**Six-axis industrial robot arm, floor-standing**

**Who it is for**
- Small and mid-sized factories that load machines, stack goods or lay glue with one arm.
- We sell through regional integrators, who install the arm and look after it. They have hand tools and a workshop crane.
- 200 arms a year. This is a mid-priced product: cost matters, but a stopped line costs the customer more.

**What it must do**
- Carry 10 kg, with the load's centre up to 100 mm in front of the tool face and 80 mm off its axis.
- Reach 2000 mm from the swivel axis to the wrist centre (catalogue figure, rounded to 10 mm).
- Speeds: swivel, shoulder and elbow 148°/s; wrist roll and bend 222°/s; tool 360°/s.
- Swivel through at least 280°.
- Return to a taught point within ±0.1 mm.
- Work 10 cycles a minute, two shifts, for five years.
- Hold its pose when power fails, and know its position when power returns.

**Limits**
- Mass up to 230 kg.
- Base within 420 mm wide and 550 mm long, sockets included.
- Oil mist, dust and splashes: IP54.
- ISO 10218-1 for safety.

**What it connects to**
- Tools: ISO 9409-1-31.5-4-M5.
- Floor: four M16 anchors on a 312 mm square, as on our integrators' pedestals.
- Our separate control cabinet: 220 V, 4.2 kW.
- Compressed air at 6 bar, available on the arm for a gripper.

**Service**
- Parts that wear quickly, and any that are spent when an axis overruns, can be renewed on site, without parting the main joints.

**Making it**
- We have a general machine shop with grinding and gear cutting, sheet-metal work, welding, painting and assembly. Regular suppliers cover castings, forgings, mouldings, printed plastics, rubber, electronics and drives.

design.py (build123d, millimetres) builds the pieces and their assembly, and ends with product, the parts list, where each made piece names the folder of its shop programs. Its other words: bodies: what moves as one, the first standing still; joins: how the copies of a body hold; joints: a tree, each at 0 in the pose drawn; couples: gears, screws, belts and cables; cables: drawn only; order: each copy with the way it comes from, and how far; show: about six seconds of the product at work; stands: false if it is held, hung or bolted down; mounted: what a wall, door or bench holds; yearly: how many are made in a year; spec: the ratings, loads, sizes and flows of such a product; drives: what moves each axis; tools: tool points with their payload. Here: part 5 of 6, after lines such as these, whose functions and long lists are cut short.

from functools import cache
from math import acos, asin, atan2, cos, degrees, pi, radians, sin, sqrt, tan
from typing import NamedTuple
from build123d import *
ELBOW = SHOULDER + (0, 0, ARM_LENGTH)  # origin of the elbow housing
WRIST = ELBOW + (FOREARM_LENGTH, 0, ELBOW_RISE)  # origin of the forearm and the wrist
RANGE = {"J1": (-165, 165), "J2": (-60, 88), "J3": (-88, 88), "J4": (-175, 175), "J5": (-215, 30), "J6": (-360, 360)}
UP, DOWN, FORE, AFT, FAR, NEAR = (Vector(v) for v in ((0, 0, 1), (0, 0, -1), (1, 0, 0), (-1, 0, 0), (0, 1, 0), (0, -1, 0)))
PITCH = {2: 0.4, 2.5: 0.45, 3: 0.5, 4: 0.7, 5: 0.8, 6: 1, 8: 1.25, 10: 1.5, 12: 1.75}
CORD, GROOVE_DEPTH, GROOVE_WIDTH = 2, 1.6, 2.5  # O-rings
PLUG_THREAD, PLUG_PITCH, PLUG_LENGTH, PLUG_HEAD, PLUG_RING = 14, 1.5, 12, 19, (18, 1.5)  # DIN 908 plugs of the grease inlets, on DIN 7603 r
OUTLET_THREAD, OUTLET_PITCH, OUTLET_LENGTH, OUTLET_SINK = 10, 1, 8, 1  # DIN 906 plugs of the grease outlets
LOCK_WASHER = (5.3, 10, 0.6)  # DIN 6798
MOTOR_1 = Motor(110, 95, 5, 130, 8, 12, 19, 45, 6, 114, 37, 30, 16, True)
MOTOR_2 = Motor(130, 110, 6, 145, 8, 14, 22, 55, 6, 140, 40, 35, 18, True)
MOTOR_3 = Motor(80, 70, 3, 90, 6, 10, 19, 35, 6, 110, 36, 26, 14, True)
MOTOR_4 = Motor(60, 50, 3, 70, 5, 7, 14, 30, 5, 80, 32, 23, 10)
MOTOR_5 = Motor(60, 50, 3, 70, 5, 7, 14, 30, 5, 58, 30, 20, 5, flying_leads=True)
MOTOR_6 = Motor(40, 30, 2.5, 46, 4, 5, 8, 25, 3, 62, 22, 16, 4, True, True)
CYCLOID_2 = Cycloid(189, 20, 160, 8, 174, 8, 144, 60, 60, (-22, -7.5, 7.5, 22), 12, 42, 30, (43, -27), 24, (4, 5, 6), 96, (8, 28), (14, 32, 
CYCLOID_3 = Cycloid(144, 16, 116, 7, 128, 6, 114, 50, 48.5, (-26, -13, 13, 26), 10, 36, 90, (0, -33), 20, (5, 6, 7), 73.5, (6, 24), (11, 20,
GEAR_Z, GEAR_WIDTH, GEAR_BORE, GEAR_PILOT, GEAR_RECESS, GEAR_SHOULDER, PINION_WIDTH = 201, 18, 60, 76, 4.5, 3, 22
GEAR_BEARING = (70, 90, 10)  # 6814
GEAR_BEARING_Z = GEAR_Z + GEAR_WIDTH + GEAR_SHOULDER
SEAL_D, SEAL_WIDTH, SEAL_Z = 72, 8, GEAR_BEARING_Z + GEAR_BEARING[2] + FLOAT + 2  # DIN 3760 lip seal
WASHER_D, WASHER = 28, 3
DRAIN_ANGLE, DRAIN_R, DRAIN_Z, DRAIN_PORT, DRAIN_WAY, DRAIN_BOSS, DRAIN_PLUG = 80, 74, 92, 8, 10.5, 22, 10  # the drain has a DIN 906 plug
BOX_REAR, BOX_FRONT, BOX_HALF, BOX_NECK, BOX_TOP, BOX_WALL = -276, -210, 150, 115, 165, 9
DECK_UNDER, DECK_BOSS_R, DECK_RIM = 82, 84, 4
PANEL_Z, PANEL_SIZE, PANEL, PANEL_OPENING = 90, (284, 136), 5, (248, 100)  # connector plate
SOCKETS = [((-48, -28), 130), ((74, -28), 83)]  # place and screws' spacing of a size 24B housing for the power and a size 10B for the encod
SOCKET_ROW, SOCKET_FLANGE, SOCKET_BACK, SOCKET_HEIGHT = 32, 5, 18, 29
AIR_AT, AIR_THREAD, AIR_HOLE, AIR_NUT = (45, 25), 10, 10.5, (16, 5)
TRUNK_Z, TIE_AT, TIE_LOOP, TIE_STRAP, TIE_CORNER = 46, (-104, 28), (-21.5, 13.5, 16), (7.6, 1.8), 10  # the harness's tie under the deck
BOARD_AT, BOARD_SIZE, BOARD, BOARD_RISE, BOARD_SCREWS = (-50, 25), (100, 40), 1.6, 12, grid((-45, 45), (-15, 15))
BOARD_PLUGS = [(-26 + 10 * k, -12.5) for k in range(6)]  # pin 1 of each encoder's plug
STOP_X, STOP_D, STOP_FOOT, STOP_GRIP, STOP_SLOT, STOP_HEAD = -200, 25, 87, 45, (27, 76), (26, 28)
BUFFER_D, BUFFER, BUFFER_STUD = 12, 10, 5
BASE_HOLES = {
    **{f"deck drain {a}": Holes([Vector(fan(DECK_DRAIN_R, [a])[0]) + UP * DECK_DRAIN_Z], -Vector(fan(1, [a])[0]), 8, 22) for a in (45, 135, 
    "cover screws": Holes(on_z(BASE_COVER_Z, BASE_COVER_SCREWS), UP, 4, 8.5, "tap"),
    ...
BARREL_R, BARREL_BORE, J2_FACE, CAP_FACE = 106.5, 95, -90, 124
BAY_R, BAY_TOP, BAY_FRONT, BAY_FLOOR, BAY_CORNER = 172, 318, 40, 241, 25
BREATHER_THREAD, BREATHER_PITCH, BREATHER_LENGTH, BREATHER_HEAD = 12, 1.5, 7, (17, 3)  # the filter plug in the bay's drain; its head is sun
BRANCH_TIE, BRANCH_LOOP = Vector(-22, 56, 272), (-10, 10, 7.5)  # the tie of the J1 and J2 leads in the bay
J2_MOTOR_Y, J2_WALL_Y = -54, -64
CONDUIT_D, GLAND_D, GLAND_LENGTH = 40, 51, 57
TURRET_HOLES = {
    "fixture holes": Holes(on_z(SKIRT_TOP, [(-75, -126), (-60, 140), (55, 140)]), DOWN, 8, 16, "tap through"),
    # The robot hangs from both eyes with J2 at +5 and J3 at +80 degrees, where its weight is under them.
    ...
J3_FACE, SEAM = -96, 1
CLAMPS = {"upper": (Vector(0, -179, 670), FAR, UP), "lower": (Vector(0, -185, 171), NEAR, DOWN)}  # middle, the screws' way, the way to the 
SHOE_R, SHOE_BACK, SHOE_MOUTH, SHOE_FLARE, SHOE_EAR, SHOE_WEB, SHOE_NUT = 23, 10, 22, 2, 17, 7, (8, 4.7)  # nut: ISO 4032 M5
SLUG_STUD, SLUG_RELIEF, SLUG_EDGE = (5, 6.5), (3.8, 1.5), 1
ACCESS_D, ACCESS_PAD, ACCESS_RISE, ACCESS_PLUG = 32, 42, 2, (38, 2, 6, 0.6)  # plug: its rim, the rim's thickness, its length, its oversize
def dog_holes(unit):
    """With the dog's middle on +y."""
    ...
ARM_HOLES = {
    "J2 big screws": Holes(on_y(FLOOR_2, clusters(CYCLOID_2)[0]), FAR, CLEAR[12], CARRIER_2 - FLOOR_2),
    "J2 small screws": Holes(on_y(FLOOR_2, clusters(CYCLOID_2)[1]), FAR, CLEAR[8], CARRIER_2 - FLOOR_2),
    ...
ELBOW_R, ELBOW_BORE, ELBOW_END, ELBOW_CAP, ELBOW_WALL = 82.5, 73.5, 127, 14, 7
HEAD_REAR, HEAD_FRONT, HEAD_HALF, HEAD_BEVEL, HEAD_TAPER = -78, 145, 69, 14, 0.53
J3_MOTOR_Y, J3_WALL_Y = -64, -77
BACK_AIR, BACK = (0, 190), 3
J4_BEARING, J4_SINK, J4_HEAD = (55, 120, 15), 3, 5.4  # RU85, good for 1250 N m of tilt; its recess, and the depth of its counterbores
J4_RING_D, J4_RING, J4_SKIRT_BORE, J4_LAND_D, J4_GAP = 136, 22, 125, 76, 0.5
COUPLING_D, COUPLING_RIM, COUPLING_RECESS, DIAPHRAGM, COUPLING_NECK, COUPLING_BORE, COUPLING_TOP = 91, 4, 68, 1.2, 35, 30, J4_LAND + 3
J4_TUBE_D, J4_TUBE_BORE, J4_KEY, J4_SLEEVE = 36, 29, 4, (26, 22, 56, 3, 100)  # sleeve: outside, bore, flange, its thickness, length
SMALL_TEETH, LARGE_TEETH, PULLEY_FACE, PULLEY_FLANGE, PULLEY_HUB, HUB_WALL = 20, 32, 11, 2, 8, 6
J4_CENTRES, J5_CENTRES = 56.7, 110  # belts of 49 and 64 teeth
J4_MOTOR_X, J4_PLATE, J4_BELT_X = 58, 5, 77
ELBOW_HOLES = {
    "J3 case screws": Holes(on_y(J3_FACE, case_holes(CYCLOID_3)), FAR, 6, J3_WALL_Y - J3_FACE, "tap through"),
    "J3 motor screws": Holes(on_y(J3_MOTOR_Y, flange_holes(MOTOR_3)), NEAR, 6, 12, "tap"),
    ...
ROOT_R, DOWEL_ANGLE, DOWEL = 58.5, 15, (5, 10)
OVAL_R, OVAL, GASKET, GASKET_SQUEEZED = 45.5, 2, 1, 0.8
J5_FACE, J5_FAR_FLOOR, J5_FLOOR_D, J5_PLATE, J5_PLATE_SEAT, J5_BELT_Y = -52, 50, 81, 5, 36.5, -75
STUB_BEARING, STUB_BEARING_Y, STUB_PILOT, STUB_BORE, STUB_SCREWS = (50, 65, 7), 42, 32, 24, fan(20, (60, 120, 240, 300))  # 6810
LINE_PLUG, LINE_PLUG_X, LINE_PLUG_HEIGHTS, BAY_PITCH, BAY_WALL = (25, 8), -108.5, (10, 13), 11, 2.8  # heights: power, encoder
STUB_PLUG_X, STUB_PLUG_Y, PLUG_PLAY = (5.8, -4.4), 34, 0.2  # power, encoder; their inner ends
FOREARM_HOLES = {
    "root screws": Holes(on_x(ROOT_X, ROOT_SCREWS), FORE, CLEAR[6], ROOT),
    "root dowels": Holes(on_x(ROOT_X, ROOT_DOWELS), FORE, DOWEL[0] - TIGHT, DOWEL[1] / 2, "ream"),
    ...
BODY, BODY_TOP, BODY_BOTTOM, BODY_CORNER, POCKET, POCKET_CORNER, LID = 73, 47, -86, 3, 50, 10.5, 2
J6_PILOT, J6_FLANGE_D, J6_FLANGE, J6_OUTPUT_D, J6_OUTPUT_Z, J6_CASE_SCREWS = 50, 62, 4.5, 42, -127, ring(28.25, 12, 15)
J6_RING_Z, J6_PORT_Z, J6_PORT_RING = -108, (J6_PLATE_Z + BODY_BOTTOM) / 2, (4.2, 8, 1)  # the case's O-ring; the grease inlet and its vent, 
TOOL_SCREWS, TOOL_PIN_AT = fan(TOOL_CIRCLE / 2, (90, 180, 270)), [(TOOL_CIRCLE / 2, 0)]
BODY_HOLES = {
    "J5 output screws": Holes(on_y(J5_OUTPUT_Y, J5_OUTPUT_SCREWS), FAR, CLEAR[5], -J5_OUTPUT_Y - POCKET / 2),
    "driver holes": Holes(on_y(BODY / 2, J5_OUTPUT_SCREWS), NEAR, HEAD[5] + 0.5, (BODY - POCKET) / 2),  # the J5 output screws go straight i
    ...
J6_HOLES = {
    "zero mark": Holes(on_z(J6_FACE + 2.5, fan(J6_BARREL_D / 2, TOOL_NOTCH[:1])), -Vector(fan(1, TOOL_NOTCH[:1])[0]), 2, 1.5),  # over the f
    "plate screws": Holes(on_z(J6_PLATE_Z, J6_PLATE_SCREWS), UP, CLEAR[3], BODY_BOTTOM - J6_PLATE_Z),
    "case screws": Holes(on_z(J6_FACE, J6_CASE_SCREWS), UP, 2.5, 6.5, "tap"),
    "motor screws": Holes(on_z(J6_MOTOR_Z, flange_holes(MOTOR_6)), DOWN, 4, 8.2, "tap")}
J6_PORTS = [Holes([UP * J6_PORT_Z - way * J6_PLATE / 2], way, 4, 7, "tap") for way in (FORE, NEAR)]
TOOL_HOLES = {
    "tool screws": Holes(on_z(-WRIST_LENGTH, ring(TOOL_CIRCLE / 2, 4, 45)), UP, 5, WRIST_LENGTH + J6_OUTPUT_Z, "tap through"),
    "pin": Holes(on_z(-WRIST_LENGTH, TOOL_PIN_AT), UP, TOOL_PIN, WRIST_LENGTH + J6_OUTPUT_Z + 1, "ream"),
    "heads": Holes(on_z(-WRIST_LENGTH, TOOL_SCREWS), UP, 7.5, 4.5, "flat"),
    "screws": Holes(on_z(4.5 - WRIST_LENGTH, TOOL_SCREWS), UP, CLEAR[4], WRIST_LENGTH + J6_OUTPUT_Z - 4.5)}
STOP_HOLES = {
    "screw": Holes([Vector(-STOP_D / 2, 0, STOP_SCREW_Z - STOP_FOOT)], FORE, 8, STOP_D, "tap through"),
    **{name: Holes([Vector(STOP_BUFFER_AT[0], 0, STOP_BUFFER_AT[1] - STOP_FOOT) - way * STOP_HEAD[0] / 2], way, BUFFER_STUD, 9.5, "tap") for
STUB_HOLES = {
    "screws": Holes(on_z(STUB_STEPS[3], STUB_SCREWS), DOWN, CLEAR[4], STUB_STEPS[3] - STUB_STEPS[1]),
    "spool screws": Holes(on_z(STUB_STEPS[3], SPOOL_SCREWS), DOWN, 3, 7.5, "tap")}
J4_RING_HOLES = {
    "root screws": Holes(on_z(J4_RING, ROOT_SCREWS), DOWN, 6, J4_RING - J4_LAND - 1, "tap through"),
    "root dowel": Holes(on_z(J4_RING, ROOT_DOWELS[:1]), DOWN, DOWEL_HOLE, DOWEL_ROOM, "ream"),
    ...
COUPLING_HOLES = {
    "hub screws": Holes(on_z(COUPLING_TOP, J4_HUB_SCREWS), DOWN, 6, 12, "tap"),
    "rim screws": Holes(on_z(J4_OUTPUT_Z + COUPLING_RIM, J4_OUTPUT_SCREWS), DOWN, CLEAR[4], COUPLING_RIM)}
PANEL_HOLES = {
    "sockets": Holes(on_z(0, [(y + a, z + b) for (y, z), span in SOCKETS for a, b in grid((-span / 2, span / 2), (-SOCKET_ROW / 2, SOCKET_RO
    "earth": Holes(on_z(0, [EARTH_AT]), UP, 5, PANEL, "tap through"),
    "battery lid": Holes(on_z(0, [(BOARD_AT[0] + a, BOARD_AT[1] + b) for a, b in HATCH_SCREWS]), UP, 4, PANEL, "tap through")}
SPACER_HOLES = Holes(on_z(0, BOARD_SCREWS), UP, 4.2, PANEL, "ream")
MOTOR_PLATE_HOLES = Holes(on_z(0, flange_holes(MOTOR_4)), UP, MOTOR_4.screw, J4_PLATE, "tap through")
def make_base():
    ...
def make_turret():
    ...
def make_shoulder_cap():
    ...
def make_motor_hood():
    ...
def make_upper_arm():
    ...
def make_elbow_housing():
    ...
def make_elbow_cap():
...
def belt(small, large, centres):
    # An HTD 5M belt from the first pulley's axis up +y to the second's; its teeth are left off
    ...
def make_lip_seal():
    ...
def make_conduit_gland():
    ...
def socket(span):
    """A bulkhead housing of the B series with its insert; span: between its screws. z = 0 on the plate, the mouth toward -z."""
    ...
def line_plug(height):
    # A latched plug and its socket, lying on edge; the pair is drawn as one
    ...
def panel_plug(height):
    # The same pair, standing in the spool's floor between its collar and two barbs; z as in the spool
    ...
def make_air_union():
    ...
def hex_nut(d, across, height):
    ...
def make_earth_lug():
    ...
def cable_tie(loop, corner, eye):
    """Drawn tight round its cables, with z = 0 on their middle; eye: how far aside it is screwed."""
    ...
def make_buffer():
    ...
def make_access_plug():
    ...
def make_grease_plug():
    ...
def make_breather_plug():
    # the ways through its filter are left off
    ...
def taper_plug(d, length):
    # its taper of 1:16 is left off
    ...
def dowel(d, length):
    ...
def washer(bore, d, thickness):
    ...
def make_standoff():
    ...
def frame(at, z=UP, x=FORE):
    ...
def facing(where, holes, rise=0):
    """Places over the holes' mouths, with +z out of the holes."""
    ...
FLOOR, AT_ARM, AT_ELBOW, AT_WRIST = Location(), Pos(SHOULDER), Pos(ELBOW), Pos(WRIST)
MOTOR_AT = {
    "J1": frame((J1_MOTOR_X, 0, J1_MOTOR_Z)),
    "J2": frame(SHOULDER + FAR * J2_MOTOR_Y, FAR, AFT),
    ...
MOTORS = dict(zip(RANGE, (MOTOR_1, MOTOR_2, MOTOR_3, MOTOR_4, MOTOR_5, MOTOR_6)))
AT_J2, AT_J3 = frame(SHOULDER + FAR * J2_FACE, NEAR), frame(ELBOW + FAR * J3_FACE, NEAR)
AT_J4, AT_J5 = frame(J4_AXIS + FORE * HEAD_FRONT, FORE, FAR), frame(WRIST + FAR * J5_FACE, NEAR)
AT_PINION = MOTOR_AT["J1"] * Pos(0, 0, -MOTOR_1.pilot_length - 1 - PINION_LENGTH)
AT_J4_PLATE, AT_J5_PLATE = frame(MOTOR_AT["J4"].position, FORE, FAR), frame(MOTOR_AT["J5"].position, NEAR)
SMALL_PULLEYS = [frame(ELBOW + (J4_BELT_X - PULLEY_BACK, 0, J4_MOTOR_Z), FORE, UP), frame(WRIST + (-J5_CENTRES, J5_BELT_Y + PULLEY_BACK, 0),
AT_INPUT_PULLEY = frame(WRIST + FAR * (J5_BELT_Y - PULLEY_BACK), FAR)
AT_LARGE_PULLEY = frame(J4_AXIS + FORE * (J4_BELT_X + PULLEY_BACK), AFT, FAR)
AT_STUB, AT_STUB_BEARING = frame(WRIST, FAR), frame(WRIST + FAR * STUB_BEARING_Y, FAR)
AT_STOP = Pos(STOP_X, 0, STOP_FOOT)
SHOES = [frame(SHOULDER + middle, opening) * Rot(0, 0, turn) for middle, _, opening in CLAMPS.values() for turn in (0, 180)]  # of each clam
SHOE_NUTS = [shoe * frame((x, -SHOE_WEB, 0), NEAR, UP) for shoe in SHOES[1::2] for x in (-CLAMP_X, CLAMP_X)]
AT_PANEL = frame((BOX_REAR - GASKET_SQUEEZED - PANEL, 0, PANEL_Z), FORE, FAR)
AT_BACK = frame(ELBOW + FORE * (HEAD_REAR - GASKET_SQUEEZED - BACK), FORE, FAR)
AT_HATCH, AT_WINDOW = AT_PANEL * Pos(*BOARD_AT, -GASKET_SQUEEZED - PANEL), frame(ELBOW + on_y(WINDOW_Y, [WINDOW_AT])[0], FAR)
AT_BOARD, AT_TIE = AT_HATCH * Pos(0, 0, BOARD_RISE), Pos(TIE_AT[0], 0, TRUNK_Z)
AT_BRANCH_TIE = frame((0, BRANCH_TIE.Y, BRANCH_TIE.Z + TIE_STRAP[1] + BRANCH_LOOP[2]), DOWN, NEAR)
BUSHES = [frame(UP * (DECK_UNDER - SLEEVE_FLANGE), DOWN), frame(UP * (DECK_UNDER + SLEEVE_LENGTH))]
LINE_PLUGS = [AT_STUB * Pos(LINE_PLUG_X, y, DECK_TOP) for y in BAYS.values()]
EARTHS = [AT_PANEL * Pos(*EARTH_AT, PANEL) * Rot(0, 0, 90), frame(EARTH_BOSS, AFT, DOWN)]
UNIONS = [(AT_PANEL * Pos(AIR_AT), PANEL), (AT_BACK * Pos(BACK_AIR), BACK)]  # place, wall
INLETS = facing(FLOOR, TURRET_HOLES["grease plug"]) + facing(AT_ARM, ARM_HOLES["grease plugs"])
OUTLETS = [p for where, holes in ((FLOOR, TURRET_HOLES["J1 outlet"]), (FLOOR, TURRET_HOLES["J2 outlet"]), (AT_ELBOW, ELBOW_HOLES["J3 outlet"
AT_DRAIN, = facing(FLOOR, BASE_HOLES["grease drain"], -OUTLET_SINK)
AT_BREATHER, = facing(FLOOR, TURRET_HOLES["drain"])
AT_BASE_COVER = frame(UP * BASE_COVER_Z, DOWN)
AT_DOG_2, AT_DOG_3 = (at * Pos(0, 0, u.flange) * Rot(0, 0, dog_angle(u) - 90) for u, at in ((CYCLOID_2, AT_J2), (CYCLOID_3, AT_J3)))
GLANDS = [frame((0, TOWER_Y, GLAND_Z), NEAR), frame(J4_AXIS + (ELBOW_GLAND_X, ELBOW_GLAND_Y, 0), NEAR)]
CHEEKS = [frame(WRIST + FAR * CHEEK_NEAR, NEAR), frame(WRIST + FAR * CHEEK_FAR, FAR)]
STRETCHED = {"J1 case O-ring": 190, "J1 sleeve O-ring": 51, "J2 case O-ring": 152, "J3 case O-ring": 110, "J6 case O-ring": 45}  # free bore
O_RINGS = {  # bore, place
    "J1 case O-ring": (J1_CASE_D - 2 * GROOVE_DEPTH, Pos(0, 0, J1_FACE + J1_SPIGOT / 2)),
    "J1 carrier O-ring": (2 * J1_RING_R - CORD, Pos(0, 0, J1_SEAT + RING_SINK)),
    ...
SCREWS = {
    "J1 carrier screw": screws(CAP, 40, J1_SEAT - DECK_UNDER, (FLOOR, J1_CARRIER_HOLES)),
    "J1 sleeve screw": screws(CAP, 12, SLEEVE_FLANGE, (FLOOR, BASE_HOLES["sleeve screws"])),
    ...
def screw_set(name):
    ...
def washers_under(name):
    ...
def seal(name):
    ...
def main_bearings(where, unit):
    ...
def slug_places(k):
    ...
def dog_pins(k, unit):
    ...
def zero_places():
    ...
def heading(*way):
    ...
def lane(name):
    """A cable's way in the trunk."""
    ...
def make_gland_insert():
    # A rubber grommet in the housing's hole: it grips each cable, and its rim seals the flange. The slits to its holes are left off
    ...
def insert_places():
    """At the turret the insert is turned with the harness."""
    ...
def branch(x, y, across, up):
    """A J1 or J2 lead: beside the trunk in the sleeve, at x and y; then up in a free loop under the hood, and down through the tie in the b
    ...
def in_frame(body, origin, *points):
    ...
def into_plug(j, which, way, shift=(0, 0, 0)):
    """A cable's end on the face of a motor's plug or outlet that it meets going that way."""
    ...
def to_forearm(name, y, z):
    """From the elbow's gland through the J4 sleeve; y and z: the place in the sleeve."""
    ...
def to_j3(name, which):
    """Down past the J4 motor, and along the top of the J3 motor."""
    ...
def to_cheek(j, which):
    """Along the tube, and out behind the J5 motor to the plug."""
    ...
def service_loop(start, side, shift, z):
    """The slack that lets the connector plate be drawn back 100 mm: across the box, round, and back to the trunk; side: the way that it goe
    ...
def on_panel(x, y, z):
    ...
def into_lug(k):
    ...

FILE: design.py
ENCODER = {  # a data pair, 5 V and the battery's pair
    "J1": branch(-13, 10.5, -5, -5) + in_frame("turret", Vector(), ((-17, 33, 296), (-0.4, 0, 1)), ((-25, 42, 389), UP)) + into_plug("J1", 1, NEAR),
    "J2": branch(13, 10.5, 5, -5) + in_frame("turret", Vector(), ((38, 14, 274), (1, -0.4, 0)), ((76, 10, 320), (0.1, 0.1, 1)), ((78, 26, 390), UP), ((81, 80, 453), FAR)) + into_plug("J2", 1, FAR),
    "J3": to_j3("J3 encoder", 1),
    "J4": lane("J4 encoder") + in_frame("elbow", ELBOW, ((-30, -4, 170), (-1, 0.5, 0))) + into_plug("J4", 1, DOWN),
    "J5": to_forearm("J5 encoder", 3, 3) + to_cheek("J5", 1),
    "J6": to_forearm("J6 encoder", 3, -3) + to_cheek("J6", 1)}
AIR = ([("base", on_panel(*AIR_AT, 11.8), FORE), ("base", on_panel(*AIR_AT, 30), FORE), ("base", on_panel(68, 24, 53), FAR), ("base", on_panel(91, 2, 66), DOWN)] + service_loop(on_panel(110, 0, 0), -1, 0, 70.5)
       + lane("air") + in_frame("elbow", ELBOW, ((-35, 0, 188), (-1, 0.05, 0.1)), ((HEAD_REAR + 8, *BACK_AIR), AFT)))
PLATE_EARTH = [("base", on_panel(0, -14, SOCKET_BACK), FORE), ("base", on_panel(14, -9, 32), FAR), ("base", on_panel(42, 5, 23), heading(-0.5, 1, 0.55))] + into_lug(0)

BASE_EARTH = [("base", on_panel(-96, -14, SOCKET_BACK), FORE), ("base", on_panel(-120, 5, 42), UP), ("base", on_panel(-120, 35, 44), UP), ("base", on_panel(-96, 57, 60), heading(0.6, 1, 0)),
              ("base", on_panel(-80, 38, 84), DOWN)] + into_lug(1)


def battery_lead(k):
    """From the board's plug of an axis to that encoder's pair of pins in the socket, in a loop that lets the battery lid be drawn out."""
    x, y, top = BOARD_AT[0] + BOARD_PLUGS[k][0] + 1.25, BOARD_AT[1] + BOARD_PLUGS[k][1], 51 - 3 * k
    pin_x, pin_y, plug = SOCKETS[1][0][0] + 20 - 8 * k, SOCKETS[1][0][1] + 14, BOARD_RISE + BOARD + 1 - PANEL - GASKET_SQUEEZED
    return [("base", on_panel(*at), way) for at, way in (
        ((x, y, plug), FORE), ((x, y, 40), FORE), ((x, (y + top) / 2, 40 + (top - y) / 2), UP), ((x, top, 40), AFT), ((x + 10, top, 30), FAR), ((pin_x - 12, top, 30), FAR),
        ((pin_x, top - 12, 30), DOWN), ((pin_x, pin_y + 12, 30), DOWN), ((pin_x, pin_y, SOCKET_BACK), AFT))]


def cable(d, finish, points):
    return {"d": d, "finish": finish, "through": [[body, list(at), list(way)] for body, at, way in points]}


# ================================================================ the lists of the product
ORANGE, DARK, BLACK, BLACKENED, ANODISED = "#f57c1a paint", "#35312e paint", "#2e2c2b paint", "blackened steel", "grey anodised"
GLAND = f"swivel flange gland for {CONDUIT_D} mm conduit, with strain relief insert"
ALUMINIUM, SHEET, STEEL, TOUGH_STEEL = "aluminium 6061-T6", "aluminium 5052-H32", "steel C45", "alloy steel 42CrMo4"
SERVOS = {"J1": ("1.5 kW", 6200), "J2": ("2.4 kW", 10500), "J3": ("1 kW", 3600), "J4": ("400 W", 1700), "J5": ("200 W", 1300), "J6": ("100 W", 650)}  # power, grams
# Rated and repeated peak torque, and speed: each within its reducer's catalogue figure, and within what its motor gives through it.
RATING = {"J1": (475, 1250, 148), "J2": (784, 1960, 148), "J3": (320, 800, 148), "J4": (70, 127, 222), "J5": (31, 56, 222), "J6": (10, 30, 360)}
REDUCERS = {
    "J1": "hollow cycloidal reducer size 100C 36.75:1 with a grease port in its carrier", "J2": "cycloidal reducer size 80N 121:1", "J3": "cycloidal reducer 145 frame 320 N m 121:1",
    "J4": "hollow strain wave reducer size 25 80:1", "J5": "strain wave reducer size 17 100:1", "J6": "strain wave reducer size 14 80:1, oil seal on the output"}
ROLLER_BEARING = "sealed crossed roller bearing RU85, {} x {} x {}".format(*J4_BEARING)


def threads(*patterns):
    return [{"male": False, "d": h.d, "pitch": h.lead, "from": list(p), "to": list(p + h.way * h.depth)} for h in patterns if h.kind.startswith("tap") for p in h.at]


def stud(d, pitch, length):
    return [{"male": True, "d": d, "pitch": pitch, "from": [0, 0, 0], "to": [0, 0, -length]}]


def made(name, material, finish, *patterns):
    return {name: {"folder": name.lower().replace(" ", "_"), "material": material, "finish": finish, **({"threads": threads(*patterns)} if threads(*patterns) else {})}}


def slug_piece(name):
    d, length = SLUG_STUD
    thread = {"male": True, "d": d, "pitch": PITCH[d], "from": [0, 0, -SLUG_RELIEF[1]], "to": [0, 0, -length]}
    return {name: {**made(name, "aluminium 3003-H14", "aluminium")[name], "threads": [thread]}}


def bought(name, sold_as, grams, finish="steel", material=STEEL, tapped=()):
    return {name: {"bought": sold_as, "grams": round(grams, 1), "finish": finish, "material": material, **({"threads": tapped} if tapped else {})}}


def servo(j):
    power, grams = SERVOS[j]
    name = f"AC servo motor 220 V {power} with 24 V brake and absolute encoder" + MOTORS[j].sealed * ", oil seal on the shaft" + MOTORS[j].flying_leads * ", on flying leads" + (j in ("J4", "J5", "J6")) * ", for up to 4800 rpm"
    return {**bought(f"{j} stator", name, 0.52 * grams, BLACK), **bought(f"{j} rotor", name, 0.28 * grams, tapped=threads(END_SCREWS[j]) if j in END_SCREWS else ()),
            **bought(f"{j} brake", name, 0.16 * grams, BLACK), **bought(f"{j} encoder", name, 0.04 * grams, "black plastic", "PA6-GF30")}


def cycloid(j, case, carrier, shaft, bearing, output_holes, input_holes=()):
    return {**bought(f"{j} reducer case", REDUCERS[j], case, BLACKENED), **bought(f"{j} reducer carrier", REDUCERS[j], carrier, tapped=threads(*output_holes)),
            **bought(f"{j} reducer input", REDUCERS[j], shaft, tapped=threads(*input_holes)), **bought(f"{j} main bearing", REDUCERS[j], bearing)}


def fastener(name):
    s = SCREWS[name]
    finish = ORANGE if name in ("J6 case screw", "J6 housing screw", "Gland screw", "Zero plate screw") else "stainless steel 304" if name == "Oval cover screw" else BLACKENED
    return {"bought": f"{s.standard} M{s.d:g}x{s.length:g}", "finish": finish}


def each(name, *numbers):
    """The copies of a piece: those of the given numbers, or all of a set of screws, or the only one."""
    return [f"{name}-{k}" for k in numbers or range(1, len(SCREWS[name].places) + 1 if name in SCREWS else 2)]


def copies(*names):
    return [copy for name in names for copy in (each(name) if isinstance(name, str) else each(*name))]


def stator_side(j):
    return copies(f"{j} stator", f"{j} brake", f"{j} encoder", f"{j} motor screw")


def hinge(name, on, moves, at, axis):
    return {"name": name, "type": "hinge", "on": on, "moves": moves, "at": list(at), "axis": list(axis), **({"range": list(RANGE[name])} if name in RANGE else {})}


def reduction(follows, drive, ratio, fast, slow):
    return {"follows": follows, "drive": drive, "ratio": ratio, "between": copies(fast, slow), "unit": True}


def put(way, travel, *names):
    return {"put": copies(*names), "from": list(way), "travel": travel}


def first(*names):
    return {"put": copies(*names)}


def put_at(place, travel, *names):
    """Along the axis of a place."""
    return put([round(v, 3) + 0 for v in Plane(place).z_dir], travel, *names)


def drive_in(name, travel, *numbers):
    """Screws of one set go in along their axes."""
    return put_at(SCREWS[name].places[numbers[0] - 1 if numbers else 0], travel, (name, *numbers))


def group(name, way, travel, *steps):
    return [{"group": name, "steps": list(steps)}, {"put": [f"@{name}"], "from": list(way), "travel": travel}]


def whole_motor(j):
    return f"{j} stator", f"{j} rotor", f"{j} brake", f"{j} encoder"


def whole_cycloid(j):
    return f"{j} reducer case", f"{j} reducer carrier", (f"{j} main bearing", 1, 2)


def rolled_on(*names):
    return {"put": copies(*names), "in_place": "opened"}


def outlet_step(k):
    return put_at(OUTLETS[k - 1], 30, ("Outlet plug", k))


def dog_steps(j):
    k = int(j[1]) - 2
    slugs = [put_at(place, 20, (f"{j} stop slug", n + 1)) for n, place in enumerate(slug_places(k))]
    return [put(NEAR, 60, (f"{j} dog dowel", 1, 2, 3, 4)), *group(f"{j} dog", NEAR, 150, first(f"{j} stop dog"), *slugs), drive_in(f"{j} dog screw", 150)]


def clamp_steps():
    """The shoes go in through the openings; of each clamp, the one on the bosses goes first."""
    paths = [[[0, 0, 80], [0, -120, 0]], [[0, 0, 33.5], [0, -8, 3], [0, -4, 9], [0, 0, 35], [0, -110, 0]],
             [[0, 0, -34], [0, -12, -11], [0, 0, -35], [0, -110, 0]], [[0, 0, -80], [0, -120, 0]]]
    steps = []
    for k, (name, (_, way, _)) in enumerate(CLAMPS.items()):
        a, b = 2 * k + 1, 2 * k + 2
        steps += [{"put": each("Conduit shoe", a), "path": paths[a - 1]}, {"group": f"{name} shoe", "steps": [first(("Conduit shoe", b)), put(way, 20, ("Clamp nut", a, b))]},
                  {"put": [f"@{name} shoe"], "path": paths[b - 1]}, drive_in("Clamp screw", 70, a, b)]
    return steps


def cycloid_steps(j):
    """A reducer from the arm's side, then its motor with the input gear from the other."""
    return [*group(f"{j} reducer", NEAR, 150, first(*whole_cycloid(j)), rolled_on(f"{j} case O-ring"), put(NEAR, 20, f"{j} carrier O-ring")), drive_in(f"{j} case screw", 150),
            *dog_steps(j), outlet_step(int(j[1])),
            *group(f"{j} motor", FAR, 320, first(*whole_motor(j)), put(NEAR, 70, f"{j} motor O-ring"), put(NEAR, 70, f"{j} reducer input"), drive_in(f"{j} draw screw", 50)), drive_in(f"{j} motor screw", 320)]


def cover_steps(cover, gasket, screw, way, travel):
    return [put(way, travel, gasket), put(way, travel, cover), drive_in(screw, travel + 10)]


def zero_steps(k):
    return [put(FORE, 40, ("Zero plate", k)), drive_in("Zero plate screw", 40, 2 * k - 1, 2 * k)]


def gland_steps(k):
    return [put(NEAR, 80, ("Conduit gland", k), ("Gland insert", k)), put(NEAR, 80, ("Gland ring", k)), drive_in("Gland screw", 80, *range(4 * k - 3, 4 * k + 1))]


def oval_steps(k, way):
    return [put(way, 30, ("Oval gasket", k)), put(way, 30, ("Oval cover", k)), drive_in("Oval cover screw", 30, *range(6 * k - 5, 6 * k + 1))]


def earth_steps(k, screw, way, travel):
    return [put(way, travel, ("Lock washer", k)), put(way, travel, ("Earth lug", k)), drive_in(screw, travel)]


def union_steps(k):
    return [put(AFT, 40, ("Air union", k)), put(FORE, 30, ("Union nut", k))]


def belt_on(name):
    return {"put": copies(name), "in_place": "wound"}


if __name__ == "__main__":
    assembly = Compound(children=[
        FLOOR * make_base(),  # Base-1
        FLOOR * make_turret(),  # Turret-1
        AT_ARM * make_upper_arm(),  # Upper arm-1
        AT_ELBOW * make_elbow_housing(),  # Elbow housing-1
        AT_WRIST * make_forearm(),  # Forearm-1
        AT_WRIST * make_wrist_body(),  # Wrist body-1
        AT_WRIST * make_j6_housing(),  # J6 housing-1
        AT_WRIST * make_tool_flange(),  # Tool flange-1
        Pos(FAR * GASKET_SQUEEZED) * make_shoulder_cap(),  # Shoulder cap-1
        frame(FAR * (CAP_FACE + GASKET), NEAR) * make_shoulder_cap_gasket(),  # Shoulder cap gasket-1
        Pos(UP * GASKET_SQUEEZED) * make_motor_hood(),  # Motor hood-1
        Pos(UP * BAY_TOP) * make_hood_gasket(),  # Hood gasket-1
        AT_ELBOW * Pos(FAR * GASKET_SQUEEZED) * make_elbow_cap(),  # Elbow cap-1
        frame(ELBOW + FAR * ELBOW_END, FAR) * make_elbow_cap_gasket(),  # Elbow cap gasket-1
        AT_WINDOW * Pos(UP * GASKET_SQUEEZED) * make_belt_cover(),  # Belt cover-1
        AT_WINDOW * make_belt_cover_gasket(),  # Belt cover gasket-1
        *[p * s for p, s in screw_set("Belt cover screw")],  # Belt cover screw
        AT_BASE_COVER * Pos(0, 0, GASKET_SQUEEZED) * make_base_cover(),  # Base cover-1
        AT_BASE_COVER * make_base_cover_gasket(),  # Base cover gasket-1
        *[p * s for p, s in screw_set("Base cover screw")],  # Base cover screw
        AT_BACK * make_elbow_cover(),  # Elbow cover-1
        AT_BACK * Pos(0, 0, BACK + GASKET_SQUEEZED - GASKET) * make_elbow_gasket(),  # Elbow gasket-1
        *[p * Pos(0, 0, GASKET_SQUEEZED) * make_oval_cover() for p in CHEEKS],  # Oval cover
        *[p * make_oval_gasket() for p in CHEEKS],  # Oval gasket
        AT_WRIST * Pos(0, 0, BODY_TOP + GASKET_SQUEEZED) * make_wrist_lid(),  # Wrist lid-1
        AT_WRIST * Pos(0, 0, BODY_TOP) * make_wrist_lid_gasket(),  # Wrist lid gasket-1
        *[p * s for p, s in screw_set("Shoulder cap screw")],  # Shoulder cap screw
        *[p * s for p, s in screw_set("Hood screw")],  # Hood screw
        *[p * s for p, s in screw_set("Elbow cap screw")],  # Elbow cap screw
        *[p * s for p, s in screw_set("Elbow cover screw")],  # Elbow cover screw
        *[p * s for p, s in screw_set("Oval cover screw")],  # Oval cover screw
        *[p * s for p, s in screw_set("Lid screw")],  # Lid screw
        *[p * make_gland_ring() for p in GLANDS],  # Gland ring
        *[p * Pos(0, 0, GASKET_SQUEEZED) * make_conduit_gland() for p in GLANDS],  # Conduit gland
        *[p * make_gland_insert() for p in insert_places()],  # Gland insert
        AT_TIE * cable_tie(TIE_LOOP, TIE_CORNER, TIE_AT[1]),  # Harness tie-1
        AT_BRANCH_TIE * cable_tie(BRANCH_LOOP, 4, -BRANCH_TIE.X),  # Branch tie-1
        *[p * s for p, s in screw_set("Tie screw")],  # Tie screw
        *[p * make_conduit_shoe() for p in SHOES],  # Conduit shoe
        *[p * hex_nut(5, *SHOE_NUT) for p in SHOE_NUTS],  # Clamp nut
        *[p * make_zero_plate() for p in zero_places()],  # Zero plate
        *[p * Pos(0, 0, PLUG_RING[1]) * make_grease_plug() for p in INLETS],  # Grease plug
        *[p * washer(PLUG_THREAD + 0.2, *PLUG_RING) for p in INLETS],  # Sealing ring
        *[p * taper_plug(OUTLET_THREAD, OUTLET_LENGTH) for p in OUTLETS],  # Outlet plug
        AT_DRAIN * taper_plug(PLUG_THREAD, DRAIN_PLUG),  # Drain plug-1
        AT_BREATHER * make_breather_plug(),  # Breather plug-1
        *[p * s for p, s in screw_set("Gland screw")],  # Gland screw
        *[p * s for p, s in screw_set("Clamp screw")],  # Clamp screw
        *[p * s for p, s in screw_set("Zero plate screw")],  # Zero plate screw
        AT_PANEL * make_connector_plate(),  # Connector plate-1
        AT_PANEL * Pos(0, 0, PANEL + GASKET_SQUEEZED - GASKET) * make_connector_gasket(),  # Connector gasket-1
        AT_PANEL * Pos(SOCKETS[0][0]) * socket(SOCKETS[0][1]),  # Power socket-1
        AT_PANEL * Pos(SOCKETS[1][0]) * socket(SOCKETS[1][1]),  # Encoder socket-1
        AT_HATCH * make_battery_lid(),  # Battery lid-1
        AT_PANEL * Pos(*BOARD_AT, -GASKET) * make_battery_lid_gasket(),  # Battery lid gasket-1
        *[p * s for p, s in screw_set("Battery lid screw")],  # Battery lid screw
        *[p * Rot(180, 0, 0) * make_air_union() for p, _ in UNIONS],  # Air union
        *[p * Pos(0, 0, wall) * hex_nut(AIR_THREAD, *AIR_NUT) for p, wall in UNIONS],  # Union nut
        *[p * washer(*LOCK_WASHER) for p in EARTHS],  # Lock washer
        *[p * Pos(0, 0, LOCK_WASHER[2]) * make_earth_lug() for p in EARTHS],  # Earth lug
        *[AT_HATCH * Pos(p) * make_standoff() for p in SPACER_HOLES.at],  # Standoff
        AT_BOARD * make_battery_board(),  # Battery board-1
        *[p * s for p, s in screw_set("Connector plate screw")],  # Connector plate screw
        *[p * s for p, s in screw_set("Socket screw")],  # Socket screw
        *[p * s for p, s in screw_set("Plate earth screw")],  # Plate earth screw
        *[p * s for p, s in screw_set("Base earth screw")],  # Base earth screw
        *[p * s for p, s in screw_set("Board screw")],  # Board screw
        AT_STOP * make_stop_block(),  # Stop block-1
        Pos(STOP_X, 0, BOX_TOP) * make_stop_boot(),  # Stop boot-1
        *[p * make_buffer() for p in facing(AT_STOP, STOP_HOLES["near buffer"]) + facing(AT_STOP, STOP_HOLES["far buffer"])],  # J1 buffer
        *[p * make_j2_stop_slug() for p in slug_places(0)],  # J2 stop slug
        *[p * make_j3_stop_slug() for p in slug_places(1)],  # J3 stop slug
        *[p * make_access_plug() for p in facing(AT_ARM, ARM_HOLES["access holes"])],  # Access plug
        *dog_pins(0, CYCLOID_2),  # J2 dog dowel
        *dog_pins(1, CYCLOID_3),  # J3 dog dowel
        AT_DOG_2 * make_j2_stop_dog(),  # J2 stop dog-1
        AT_DOG_3 * make_j3_stop_dog(),  # J3 stop dog-1
        *[p * s for p, s in screw_set("Stop screw")],  # Stop screw
        FLOOR * make_j1_reducer_case(),  # J1 reducer case-1
        FLOOR * make_j1_reducer_carrier(),  # J1 reducer carrier-1
        FLOOR * make_j1_reducer_input(),  # J1 reducer input-1
        *[Pos(0, 0, z) * make_j1_main_bearing() for z in J1_BEARING_Z],  # J1 main bearing
        Pos(0, 0, GEAR_Z) * make_centre_gear(),  # Centre gear-1
        Pos(0, 0, GEAR_BEARING_Z) * bearing_ring(GEAR_BEARING, False),  # Gear bearing inner ring-1
        Pos(0, 0, GEAR_BEARING_Z) * bearing_ring(GEAR_BEARING, True),  # Gear bearing outer ring-1
        AT_PINION * make_pinion(),  # Pinion-1
        *[p * Pos(0, 0, -WASHER) * make_shaft_washer() for p in (AT_PINION, AT_INPUT_PULLEY)],  # Shaft washer
        Pos(0, 0, DECK_UNDER) * make_j1_sleeve(),  # J1 sleeve-1
        *[p * make_sleeve_bush() for p in BUSHES],  # Sleeve bush
        Pos(0, 0, SEAL_Z) * make_lip_seal(),  # Lip seal-1
        seal("J1 case O-ring"),  # J1 case O-ring-1
        seal("J1 carrier O-ring"),  # J1 carrier O-ring-1
        seal("J1 port O-ring"),  # J1 port O-ring-1
        seal("J1 sleeve O-ring"),  # J1 sleeve O-ring-1
        seal("J1 motor O-ring"),  # J1 motor O-ring-1
        *[p * s for p, s in screw_set("J1 carrier screw")],  # J1 carrier screw
        *[p * s for p, s in screw_set("J1 case screw")],  # J1 case screw
        *[p * s for p, s in screw_set("J1 sleeve screw")],  # J1 sleeve screw
        *[p * s for p, s in screw_set("Gear screw")],  # Gear screw
        *[p * s for p, s in screw_set("Pinion screw")],  # Pinion screw
        MOTOR_AT["J1"] * motor_stator(MOTOR_1),  # J1 stator-1
        MOTOR_AT["J1"] * motor_rotor(MOTOR_1, END_SCREWS["J1"]),  # J1 rotor-1
        MOTOR_AT["J1"] * motor_brake(MOTOR_1),  # J1 brake-1
        MOTOR_AT["J1"] * motor_encoder(MOTOR_1),  # J1 encoder-1
        *[p * s for p, s in screw_set("J1 motor screw")],  # J1 motor screw
        AT_J2 * cycloid_case(CYCLOID_2),  # J2 reducer case-1
        AT_J2 * cycloid_carrier(CYCLOID_2, MOTOR_2),  # J2 reducer carrier-1
        MOTOR_AT["J2"] * cycloid_input(CYCLOID_2, MOTOR_2, J2_MOTOR_Y - J2_FACE, END_SCREWS["J2"].d),  # J2 reducer input-1
        *[p * cycloid_bearing(CYCLOID_2) for p in main_bearings(AT_J2, CYCLOID_2)],  # J2 main bearing
        seal("J2 case O-ring"),  # J2 case O-ring-1
        seal("J2 carrier O-ring"),  # J2 carrier O-ring-1
        seal("J2 port O-ring"),  # J2 port O-ring-1
        seal("J2 motor O-ring"),  # J2 motor O-ring-1
        *[p * s for p, s in screw_set("J2 case screw")],  # J2 case screw
        *[p * s for p, s in screw_set("J2 dog screw")],  # J2 dog screw
        *[p * s for p, s in screw_set("J2 big screw")],  # J2 big screw
        *[p * s for p, s in screw_set("J2 small screw")],  # J2 small screw
        MOTOR_AT["J2"] * motor_stator(MOTOR_2),  # J2 stator-1
        MOTOR_AT["J2"] * motor_rotor(MOTOR_2, END_SCREWS["J2"]),  # J2 rotor-1
        *[p * s for p, s in screw_set("J2 draw screw")],  # J2 draw screw
        MOTOR_AT["J2"] * motor_brake(MOTOR_2),  # J2 brake-1
        MOTOR_AT["J2"] * motor_encoder(MOTOR_2),  # J2 encoder-1
        *[p * s for p, s in screw_set("J2 motor screw")],  # J2 motor screw
        AT_J3 * cycloid_case(CYCLOID_3),  # J3 reducer case-1
        AT_J3 * cycloid_carrier(CYCLOID_3, MOTOR_3),  # J3 reducer carrier-1
        MOTOR_AT["J3"] * cycloid_input(CYCLOID_3, MOTOR_3, J3_MOTOR_Y - J3_FACE, END_SCREWS["J3"].d),  # J3 reducer input-1
        *[p * cycloid_bearing(CYCLOID_3) for p in main_bearings(AT_J3, CYCLOID_3)],  # J3 main bearing
        seal("J3 case O-ring"),  # J3 case O-ring-1
        seal("J3 carrier O-ring"),  # J3 carrier O-ring-1
        seal("J3 port O-ring"),  # J3 port O-ring-1
        seal("J3 motor O-ring"),  # J3 motor O-ring-1
        *[p * s for p, s in screw_set("J3 case screw")],  # J3 case screw
        *[p * s for p, s in screw_set("J3 dog screw")],  # J3 dog screw
        *[p * s for p, s in screw_set("J3 big screw")],  # J3 big screw
        *[p * s for p, s in screw_set("J3 small screw")],  # J3 small screw
        MOTOR_AT["J3"] * motor_stator(MOTOR_3),  # J3 stator-1
        MOTOR_AT["J3"] * motor_rotor(MOTOR_3, END_SCREWS["J3"]),  # J3 rotor-1
        *[p * s for p, s in screw_set("J3 draw screw")],  # J3 draw screw
        MOTOR_AT["J3"] * motor_brake(MOTOR_3),  # J3 brake-1
        MOTOR_AT["J3"] * motor_encoder(MOTOR_3),  # J3 encoder-1
        *[p * s for p, s in screw_set("J3 motor screw")],  # J3 motor screw
        AT_J4 * j4_bearing_ring(True),  # J4 bearing outer ring-1
        AT_J4 * j4_bearing_ring(False),  # J4 bearing inner ring-1
        AT_J4 * make_j4_output_ring(),  # J4 output ring-1
        AT_J4 * make_j4_coupling(),  # J4 coupling-1
        AT_J4 * Pos(0, 0, COUPLING_TOP) * make_j4_shim(),  # J4 shim-1
        *[p * s for p, s in screw_set("J4 bearing screw")],  # J4 bearing screw
        *[p * s for p, s in screw_set("J4 ring screw")],  # J4 ring screw
        *[p * s for p, s in screw_set("J4 hub screw")],  # J4 hub screw
        *[p * s for p, s in screw_set("J4 coupling screw")],  # J4 coupling screw
        AT_J4 * make_j4_flexspline(),  # J4 flexspline-1
        AT_J4 * make_j4_circular_spline(),  # J4 circular spline-1
        AT_J4 * make_j4_wave_generator(),  # J4 wave generator-1
        AT_J4 * Pos(0, 0, J4_RING) * make_j4_sleeve(),  # J4 sleeve-1
        AT_J4_PLATE * make_j4_motor_plate(),  # J4 motor plate-1
        *[p * make_small_pulley() for p in SMALL_PULLEYS],  # Small pulley
        AT_LARGE_PULLEY * make_large_pulley(),  # Large pulley-1
        AT_INPUT_PULLEY * make_input_pulley(),  # Input pulley-1
        *[p * s for p, s in screw_set("Input pulley screw")],  # Input pulley screw

        AT_J4_PLATE * Pos(0, 0, J4_BELT_X - J4_MOTOR_X) * belt(SMALL_TEETH, LARGE_TEETH, J4_CENTRES),  # J4 belt-1
        *[p * dowel(*DOWEL) for p in facing(AT_WRIST, FOREARM_HOLES["root dowels"], -DOWEL[1] / 2) + [AT_WRIST * Pos(*TOOL_PIN_AT[0], J6_OUTPUT_Z - 3)]],  # Dowel
        *[p * s for p, s in screw_set("J4 case screw")],  # J4 case screw
        *[p * s for p, s in screw_set("J4 sleeve screw")],  # J4 sleeve screw
        *[p * s for p, s in screw_set("J4 plate screw")],  # J4 plate screw
        *[p * s for p, s in washers_under("J4 plate screw")],  # J4 plate washer
        *[p * s for p, s in screw_set("Root screw")],  # Root screw
        *[p * s for p, s in screw_set("Set screw")],  # Set screw
        MOTOR_AT["J4"] * motor_stator(MOTOR_4),  # J4 stator-1
        MOTOR_AT["J4"] * motor_rotor(MOTOR_4),  # J4 rotor-1
        MOTOR_AT["J4"] * motor_brake(MOTOR_4),  # J4 brake-1
        MOTOR_AT["J4"] * motor_encoder(MOTOR_4),  # J4 encoder-1
        *[p * s for p, s in screw_set("J4 motor screw")],  # J4 motor screw
        AT_J5 * make_j5_reducer_case(),  # J5 circular spline-1
        AT_J5 * make_j5_reducer_output(),  # J5 flexspline-1
        AT_J5 * make_j5_wave_generator(),  # J5 wave generator-1
        AT_J5_PLATE * make_j5_motor_plate(),  # J5 motor plate-1
        frame(WRIST + (-J5_CENTRES, J5_BELT_Y, 0), FAR, UP) * belt(SMALL_TEETH, SMALL_TEETH, J5_CENTRES),  # J5 belt-1
        AT_STUB * make_j5_stub(),  # J5 stub-1
        AT_STUB * make_lead_spool(),  # Lead spool-1
        AT_STUB * make_plug_holder(),  # Plug holder-1
        *[p * line_plug(LINE_PLUG_HEIGHTS[0]) for p in LINE_PLUGS[::2]],  # Power plug
        *[p * line_plug(LINE_PLUG_HEIGHTS[1]) for p in LINE_PLUGS[1::2]],  # Encoder plug
        AT_STUB * Pos(STUB_PLUG_X[0], 0) * panel_plug(LINE_PLUG_HEIGHTS[0]),  # Wrist power plug-1
        AT_STUB * Pos(STUB_PLUG_X[1], 0) * panel_plug(LINE_PLUG_HEIGHTS[1]),  # Wrist encoder plug-1
        *[p * s for p, s in screw_set("Spool screw")],  # Spool screw
        *[p * s for p, s in screw_set("Plug holder screw")],  # Plug holder screw
        AT_STUB_BEARING * bearing_ring(STUB_BEARING, False),  # Stub bearing inner ring-1
        AT_STUB_BEARING * bearing_ring(STUB_BEARING, True),  # Stub bearing outer ring-1
        *[p * s for p, s in screw_set("J5 case screw")],  # J5 case screw
        *[p * s for p, s in screw_set("J5 output screw")],  # J5 output screw
        *[p * s for p, s in screw_set("J5 plate screw")],  # J5 plate screw
        *[p * s for p, s in washers_under("J5 plate screw")],  # J5 plate washer
        *[p * s for p, s in screw_set("Stub screw")],  # Stub screw
        MOTOR_AT["J5"] * motor_stator(MOTOR_5),  # J5 stator-1
        MOTOR_AT["J5"] * motor_rotor(MOTOR_5),  # J5 rotor-1
        MOTOR_AT["J5"] * motor_brake(MOTOR_5),  # J5 brake-1
        MOTOR_AT["J5"] * motor_encoder(MOTOR_5),  # J5 encoder-1
        *[p * s for p, s in screw_set("J5 motor screw")],  # J5 motor screw
        AT_WRIST * make_j6_reducer_case(),  # J6 circular spline-1
        AT_WRIST * make_j6_reducer_output(),  # J6 flexspline-1
        AT_WRIST * make_j6_wave_generator(),  # J6 wave generator-1
        seal("J6 case O-ring"),  # J6 case O-ring-1
        seal("J6 motor O-ring"),  # J6 motor O-ring-1
        *[p * washer(*J6_PORT_RING) for port in J6_PORTS for p in facing(AT_WRIST, port)],  # J6 port ring
        *[p * s for p, s in screw_set("J6 port screw")],  # J6 port screw
        *[p * s for p, s in screw_set("J6 housing screw")],  # J6 housing screw
        *[p * s for p, s in screw_set("J6 case screw")],  # J6 case screw
        *[p * s for p, s in screw_set("Tool flange screw")],  # Tool flange screw
        MOTOR_AT["J6"] * motor_stator(MOTOR_6),  # J6 stator-1
        MOTOR_AT["J6"] * motor_rotor(MOTOR_6, END_SCREWS["J6"]),  # J6 rotor-1
        *[p * s for p, s in screw_set("J6 draw screw")],  # J6 draw screw
        MOTOR_AT["J6"] * motor_brake(MOTOR_6),  # J6 brake-1
        MOTOR_AT["J6"] * motor_encoder(MOTOR_6),  # J6 encoder-1
        *[p * s for p, s in screw_set("J6 motor screw")],  # J6 motor screw
    ])

product = {
    "name": "Six-axis handling robot, 10 kg, 2000 mm",
    "yearly": 200,
    "pieces": {
        **made("Base", "cast iron", DARK, *BASE_HOLES.values()),
        **made("Turret", "ductile iron", ORANGE, *TURRET_HOLES.values()),
        **made("Upper arm", "ductile iron", ORANGE, *ARM_HOLES.values()),
        **made("Elbow housing", "aluminium A356", ORANGE, *ELBOW_HOLES.values()),
        **made("Forearm", "aluminium A356", ORANGE, *FOREARM_HOLES.values()),
        **made("Wrist body", ALUMINIUM, ORANGE, *BODY_HOLES.values()),
        **made("J6 housing", ALUMINIUM, ORANGE, *J6_HOLES.values(), *J6_PORTS),
        **made("Tool flange", STEEL, BLACKENED, *TOOL_HOLES.values()),
        **made("Shoulder cap", "aluminium A356", BLACK),
        **made("Motor hood", "aluminium A356", BLACK),
        **made("Elbow cap", "aluminium A356", BLACK),
        **made("Elbow cover", SHEET, BLACK),
        **made("Oval cover", SHEET, BLACK),
        **made("Wrist lid", SHEET, ORANGE),
        **made("Connector plate", "steel DC01", DARK, *PANEL_HOLES.values()),
        **made("Elbow gasket", "rubber NBR", "black rubber"),
        **made("Oval gasket", "rubber NBR", "black rubber"),
        **made("Connector gasket", "rubber NBR", "black rubber"),
        **made("Battery lid", "steel DC01", DARK),
        **made("Base cover", SHEET, DARK),
        **made("Belt cover", SHEET, ORANGE),
        **{name: piece for cover in ("Battery lid", "Base cover", "Belt cover", "Shoulder cap", "Hood", "Elbow cap", "Wrist lid") for name, piece in made(f"{cover} gasket", "rubber NBR", "black rubber").items()},
        **made("Stop boot", "rubber NBR", "black rubber"),
        **made("Gland ring", ALUMINIUM, ORANGE),
        **made("Zero plate", "stainless steel 304", "stainless steel 304"),
        **made("Stop block", "mild steel S235", BLACKENED, *STOP_HOLES.values()),
        **made("J2 stop dog", TOUGH_STEEL, BLACKENED, *dog_holes(CYCLOID_2).values()),
        **made("J3 stop dog", TOUGH_STEEL, BLACKENED, *dog_holes(CYCLOID_3).values()),
        **made("Centre gear", "case-hardening steel 16MnCr5", "steel"),
        **made("Pinion", "case-hardening steel 16MnCr5", "steel"),
        **made("Shaft washer", "steel DC01", "steel"),
        **made("J1 sleeve", STEEL, "steel"),
        **made("J4 sleeve", "acetal (POM)", "white plastic"),
        **made("Sleeve bush", "acetal (POM)", "white plastic"),
        **made("J4 output ring", STEEL, BLACKENED, *J4_RING_HOLES.values()),
        **made("J4 coupling", TOUGH_STEEL, "steel", *COUPLING_HOLES.values()),
        **made("J5 stub", STEEL, "steel", *STUB_HOLES.values()),
        **made("Lead spool", "PA12", "white plastic"),
        **made("Plug holder", "PA12", "white plastic"),
        **made("Small pulley", ALUMINIUM, ANODISED, set_screw_hole(MOTOR_4.shaft)),
        **made("Large pulley", ALUMINIUM, ANODISED, set_screw_hole(J4_TUBE_D)),
        **made("Input pulley", ALUMINIUM, ANODISED),
        **made("J4 motor plate", "steel DC01", "zinc steel", MOTOR_PLATE_HOLES),
        **made("J5 motor plate", "steel DC01", "zinc steel", MOTOR_PLATE_HOLES),
        **made("Battery board", "FR4", "green plastic"),
        **made("J4 shim", "steel DC01", "steel"),
        **slug_piece("J2 stop slug"), **slug_piece("J3 stop slug"),
        **made("Conduit shoe", "PA12", "black plastic"),
        **{name: piece for j in SERVOS for name, piece in servo(j).items()},
        **cycloid("J1", 6300, 10000, 1800, 700, [J1_CARRIER_HOLES], [J1_INPUT_HOLES]),
        **cycloid("J2", 2700, 5400, 400, 400, carrier_holes(CYCLOID_2)),
        **cycloid("J3", 1100, 2200, 250, 230, carrier_holes(CYCLOID_3)),
        **bought("J4 flexspline", REDUCERS["J4"], 600), **bought("J4 circular spline", REDUCERS["J4"], 640, tapped=threads(J4_OUTPUT_HOLES)), **bought("J4 wave generator", REDUCERS["J4"], 300),
        **bought("J4 bearing outer ring", ROLLER_BEARING, 600), **bought("J4 bearing inner ring", ROLLER_BEARING, 400, tapped=threads(J4_INNER_HOLES)),
        **bought("J5 circular spline", REDUCERS["J5"], 420), **bought("J5 flexspline", REDUCERS["J5"], 170, tapped=threads(J5_OUTPUT_HOLES)), **bought("J5 wave generator", REDUCERS["J5"], 110, tapped=threads(J5_END_SCREW)),
        **bought("J6 circular spline", REDUCERS["J6"], 220, ORANGE), **bought("J6 flexspline", REDUCERS["J6"], 190, tapped=threads(J6_OUTPUT_HOLES)), **bought("J6 wave generator", REDUCERS["J6"], 90),
        **bought("Gear bearing inner ring", "ball bearing 6814, 70 x 90 x 10", 55), **bought("Gear bearing outer ring", "ball bearing 6814, 70 x 90 x 10", 80),
        **bought("Stub bearing inner ring", "sealed ball bearing 6810-2RS, 50 x 65 x 7", 22), **bought("Stub bearing outer ring", "sealed ball bearing 6810-2RS, 50 x 65 x 7", 30),
        **bought("J4 belt", "toothed belt HTD 245-5M-9", 8, "black rubber", "rubber CR"),
        **bought("J5 belt", "toothed belt HTD 320-5M-9", 11, "black rubber", "rubber CR"),
        **bought("Lip seal", "lip seal DIN 3760 A 56 x 72 x 8 NBR", 20, "black rubber", "rubber NBR"),
        **bought("Conduit gland", GLAND, 70, "#1c1b1b plastic", "PA6"), **bought("Gland insert", GLAND, 20, "black rubber", "rubber NBR"),
        **bought("Harness tie", "cable tie 7.6 x 200 with M5 screw eye", 3, "black plastic", "PA6"),
        **bought("Branch tie", "cable tie 7.6 x 120 with M5 screw eye", 2, "black plastic", "PA6"),
        **bought("Power plug", "keyed and latched in-line connector, 3 mm pitch, 6 poles, 600 V 8.5 A", 3, "black plastic", "PA6"),
        **bought("Encoder plug", "keyed and latched in-line connector, 3 mm pitch, 8 poles", 4, "black plastic", "PA6"),
        **bought("Wrist power plug", "keyed and latched panel-mount connector, 3 mm pitch, 6 poles, 600 V 8.5 A", 3, "black plastic", "PA6"),
        **bought("Wrist encoder plug", "keyed and latched panel-mount connector, 3 mm pitch, 8 poles", 4, "black plastic", "PA6"),
        **bought("Power socket", "heavy-duty bulkhead socket 24B, 400 V, with modules of 6 x 40 A, 8 x 16 A and 24 x 10 A", 420, "grey paint", "aluminium A380"),
        **bought("Encoder socket", "heavy-duty bulkhead socket 10B, 42 poles, 50 V 5 A", 210, "grey paint", "aluminium A380"),
        **bought("Air union", "push-in bulkhead union M10 x 1 for 6 mm tube", 22, "nickel", "brass C360", stud(AIR_THREAD, 1, 12)),
        **bought("Earth lug", "ring lug M5 for 2.5 mm2", 2, "tin", "copper"),
        **bought("Lock washer", "serrated lock washer DIN 6798 A 5.3", 0.3, "zinc steel", "spring steel"),
        **bought("J1 buffer", "polyurethane buffer 12 x 10 with M5 stud", 4, "black rubber", "TPU", stud(BUFFER_STUD, PITCH[BUFFER_STUD], 8)),
        **bought("Access plug", f"push-in blanking plug for a {ACCESS_D} mm hole", 5, "black rubber", "rubber NBR"),
        **bought("J2 dog dowel", "hardened dowel pin ISO 8734, {} x {}".format(*CYCLOID_2.dog_dowel), 11, material="bearing steel 100Cr6"),
        **bought("J3 dog dowel", "hardened dowel pin ISO 8734, {} x {}".format(*CYCLOID_3.dog_dowel), 5.3, material="bearing steel 100Cr6"),
        **bought("Grease plug", "screw plug DIN 908 M14 x 1.5", 20, BLACKENED, tapped=stud(PLUG_THREAD, PLUG_PITCH, PLUG_LENGTH)),
        **bought("Sealing ring", "sealing ring DIN 7603 A 14 x 18 x 1.5", 1.3, "copper", "copper"),
        **bought("J6 port ring", "sealing ring DIN 7603 A 4 x 8 x 1", 0.3, "copper", "copper"),
        **bought("Outlet plug", "taper plug DIN 906 M10 x 1", 4, ORANGE, tapped=stud(OUTLET_THREAD, OUTLET_PITCH, OUTLET_LENGTH)),
        **bought("Drain plug", "taper plug DIN 906 M14 x 1.5", 9, DARK, tapped=stud(PLUG_THREAD, PLUG_PITCH, DRAIN_PLUG)),
        **bought("Breather plug", "breather and drain plug M12 x 1.5 with filter, IP54", 10, "nickel", "brass C360", stud(BREATHER_THREAD, BREATHER_PITCH, BREATHER_LENGTH)),
        "Clamp nut": {"bought": "ISO4032 M5"},
        "Union nut": {"bought": f"ISO4035 M{AIR_THREAD}x1"},
        "J4 plate washer": {"bought": "ISO7089 M6"},
        "J5 plate washer": {"bought": "ISO7089 M4"},
        "Dowel": {"bought": "ISO2338 {}x{}".format(*DOWEL)},
        "Standoff": {"bought": f"STANDOFF M3x{BOARD_RISE}"},
        **{name: {"bought": f"ORING {STRETCHED.get(name, inside):g}x{CORD}"} for name, (inside, _) in O_RINGS.items()},
        **{name: fastener(name) for name in SCREWS}},
    "bodies": {
        "base": copies("Base"),
        "turret": stator_side("J1") + stator_side("J2") + copies(
            "Turret", "Shoulder cap", "Shoulder cap screw", "Shoulder cap gasket", "Motor hood", "Hood screw", "Hood gasket", "Branch tie", ("Tie screw", 2),
            "Gland ring", "Conduit gland", "Gland insert", ("Gland screw", 1, 2, 3, 4),
            "Zero plate", ("Zero plate screw", 1, 2), "Grease plug", "Sealing ring", ("Outlet plug", 1, 2), "Breather plug",
            "J1 reducer case", ("J1 main bearing", 1, 2), "J1 case screw", "J1 case O-ring", "J1 motor O-ring", "Gear bearing outer ring", "Lip seal",
            "J2 reducer case", ("J2 main bearing", 1, 2), "J2 case screw", "J2 case O-ring", "J2 motor O-ring", "J2 stop dog", "J2 dog screw", ("J2 dog dowel", 1, 2, 3, 4), ("J2 stop slug", 1, 2)),
        "J1 gear": copies("J1 reducer input", "Centre gear", "Gear screw", "Gear bearing inner ring"),
        "J1 rotor": copies("J1 rotor", "Pinion", "Shaft washer", "Pinion screw"),
        "upper arm": copies(
            "Upper arm", ("Conduit shoe", 1, 2, 3, 4), "Clamp screw", ("Clamp nut", 1, 2, 3, 4), ("Zero plate", 2, 3), ("Zero plate screw", 3, 4, 5, 6), ("Grease plug", 2, 3), ("Sealing ring", 2, 3), "J2 port O-ring", "J3 port O-ring",
            ("Access plug", 1, 2), "J2 reducer carrier", "J2 carrier O-ring", "J2 big screw", "J2 small screw", "J3 reducer carrier", "J3 carrier O-ring", "J3 big screw", "J3 small screw"),
        "J2 rotor": copies("J2 rotor", "J2 reducer input", "J2 draw screw"),
        "elbow": stator_side("J3") + stator_side("J4") + copies(
            "Elbow housing", "Elbow cap", "Elbow cap screw", "Elbow cover", "Elbow gasket", "Elbow cover screw", ("Air union", 2), ("Union nut", 2),
            ("Gland ring", 2), ("Conduit gland", 2), ("Gland insert", 2), ("Gland screw", 5, 6, 7, 8), ("Outlet plug", 3),
            ("Zero plate", 4), ("Zero plate screw", 7, 8), "J3 reducer case", ("J3 main bearing", 1, 2), "J3 case screw", "J3 case O-ring", "J3 motor O-ring", "J3 stop dog", "J3 dog screw",
            ("J3 dog dowel", 1, 2, 3, 4), ("J3 stop slug", 1, 2), "Elbow cap gasket", "Belt cover", "Belt cover gasket", "Belt cover screw",
            "J4 bearing outer ring", "J4 bearing screw", "J4 flexspline", "J4 case screw", "J4 motor plate", "J4 plate screw", ("J4 plate washer", 1, 2), "J4 belt"),
        "J3 rotor": copies("J3 rotor", "J3 reducer input", "J3 draw screw"),
        "J4 rotor": copies("J4 rotor", "Small pulley", ("Set screw", 1)),
        "J4 input": copies("J4 wave generator", "Large pulley", ("Set screw", 3)),
        "forearm": stator_side("J5") + copies(
            "Forearm", "Root screw", ("Dowel", 1, 2), "J4 output ring", "J4 sleeve", "J4 sleeve screw", ("Oval cover", 1, 2), ("Oval gasket", 1, 2), "Oval cover screw",
            "J4 bearing inner ring", "J4 ring screw", "J4 coupling", "J4 shim", "J4 hub screw", "J4 coupling screw", "J4 circular spline", "Plug holder", "Plug holder screw", ("Power plug", 1, 2), ("Encoder plug", 1, 2),
            "J5 circular spline", "J5 case screw", "J5 motor plate", "J5 plate screw", ("J5 plate washer", 1, 2), "J5 belt", "Stub bearing outer ring"),
        "J5 rotor": copies("J5 rotor", ("Small pulley", 2), ("Set screw", 2)),
        "J5 input": copies("J5 wave generator", "Input pulley", ("Shaft washer", 2), "Input pulley screw"),
        "wrist": stator_side("J6") + copies(
            "Wrist body", "Wrist lid", "Wrist lid gasket", "Lid screw", "J5 flexspline", "J5 output screw", "J5 stub", "Stub screw", "Stub bearing inner ring", "Lead spool", "Spool screw",
            "Wrist power plug", "Wrist encoder plug", "J6 housing", "J6 housing screw", "J6 circular spline", "J6 case screw", "J6 case O-ring", "J6 motor O-ring", ("J6 port ring", 1, 2), "J6 port screw"),
        "J6 rotor": copies("J6 rotor", "J6 wave generator", "J6 draw screw"),
        "flange": copies("Tool flange", "Tool flange screw", ("Dowel", 3), "J6 flexspline")},
    "joins": [[a, b, "press"] for a, b in (
        ("Gear bearing inner ring-1", "Centre gear-1"), ("Stub bearing inner ring-1", "J5 stub-1"), ("Lip seal-1", "Turret-1"), ("J4 coupling-1", "J4 circular spline-1"),
        ("Gland insert-1", "Turret-1"), ("Gland insert-2", "Elbow housing-1"),
        ("Dowel-1", "Forearm-1"), ("Dowel-2", "Forearm-1"), ("Dowel-3", "J6 flexspline-1"),
        ("Sleeve bush-1", "J1 sleeve-1"), ("Sleeve bush-2", "J1 sleeve-1"), ("Stop boot-1", "Stop block-1"), ("Access plug-1", "Upper arm-1"), ("Access plug-2", "Upper arm-1"),
        *[(pin, f"{j} reducer case-1") for j in ("J2", "J3") for pin in each(f"{j} dog dowel", 1, 2, 3, 4)],
        *[(post, "Battery lid-1") for post in each("Standoff", 1, 2, 3, 4)])] + [[plug, "Plug holder-1", "snap"] for plug in copies(("Power plug", 1, 2), ("Encoder plug", 1, 2))]
    + [[plug, "Lead spool-1", "snap"] for plug in copies("Wrist power plug", "Wrist encoder plug")],
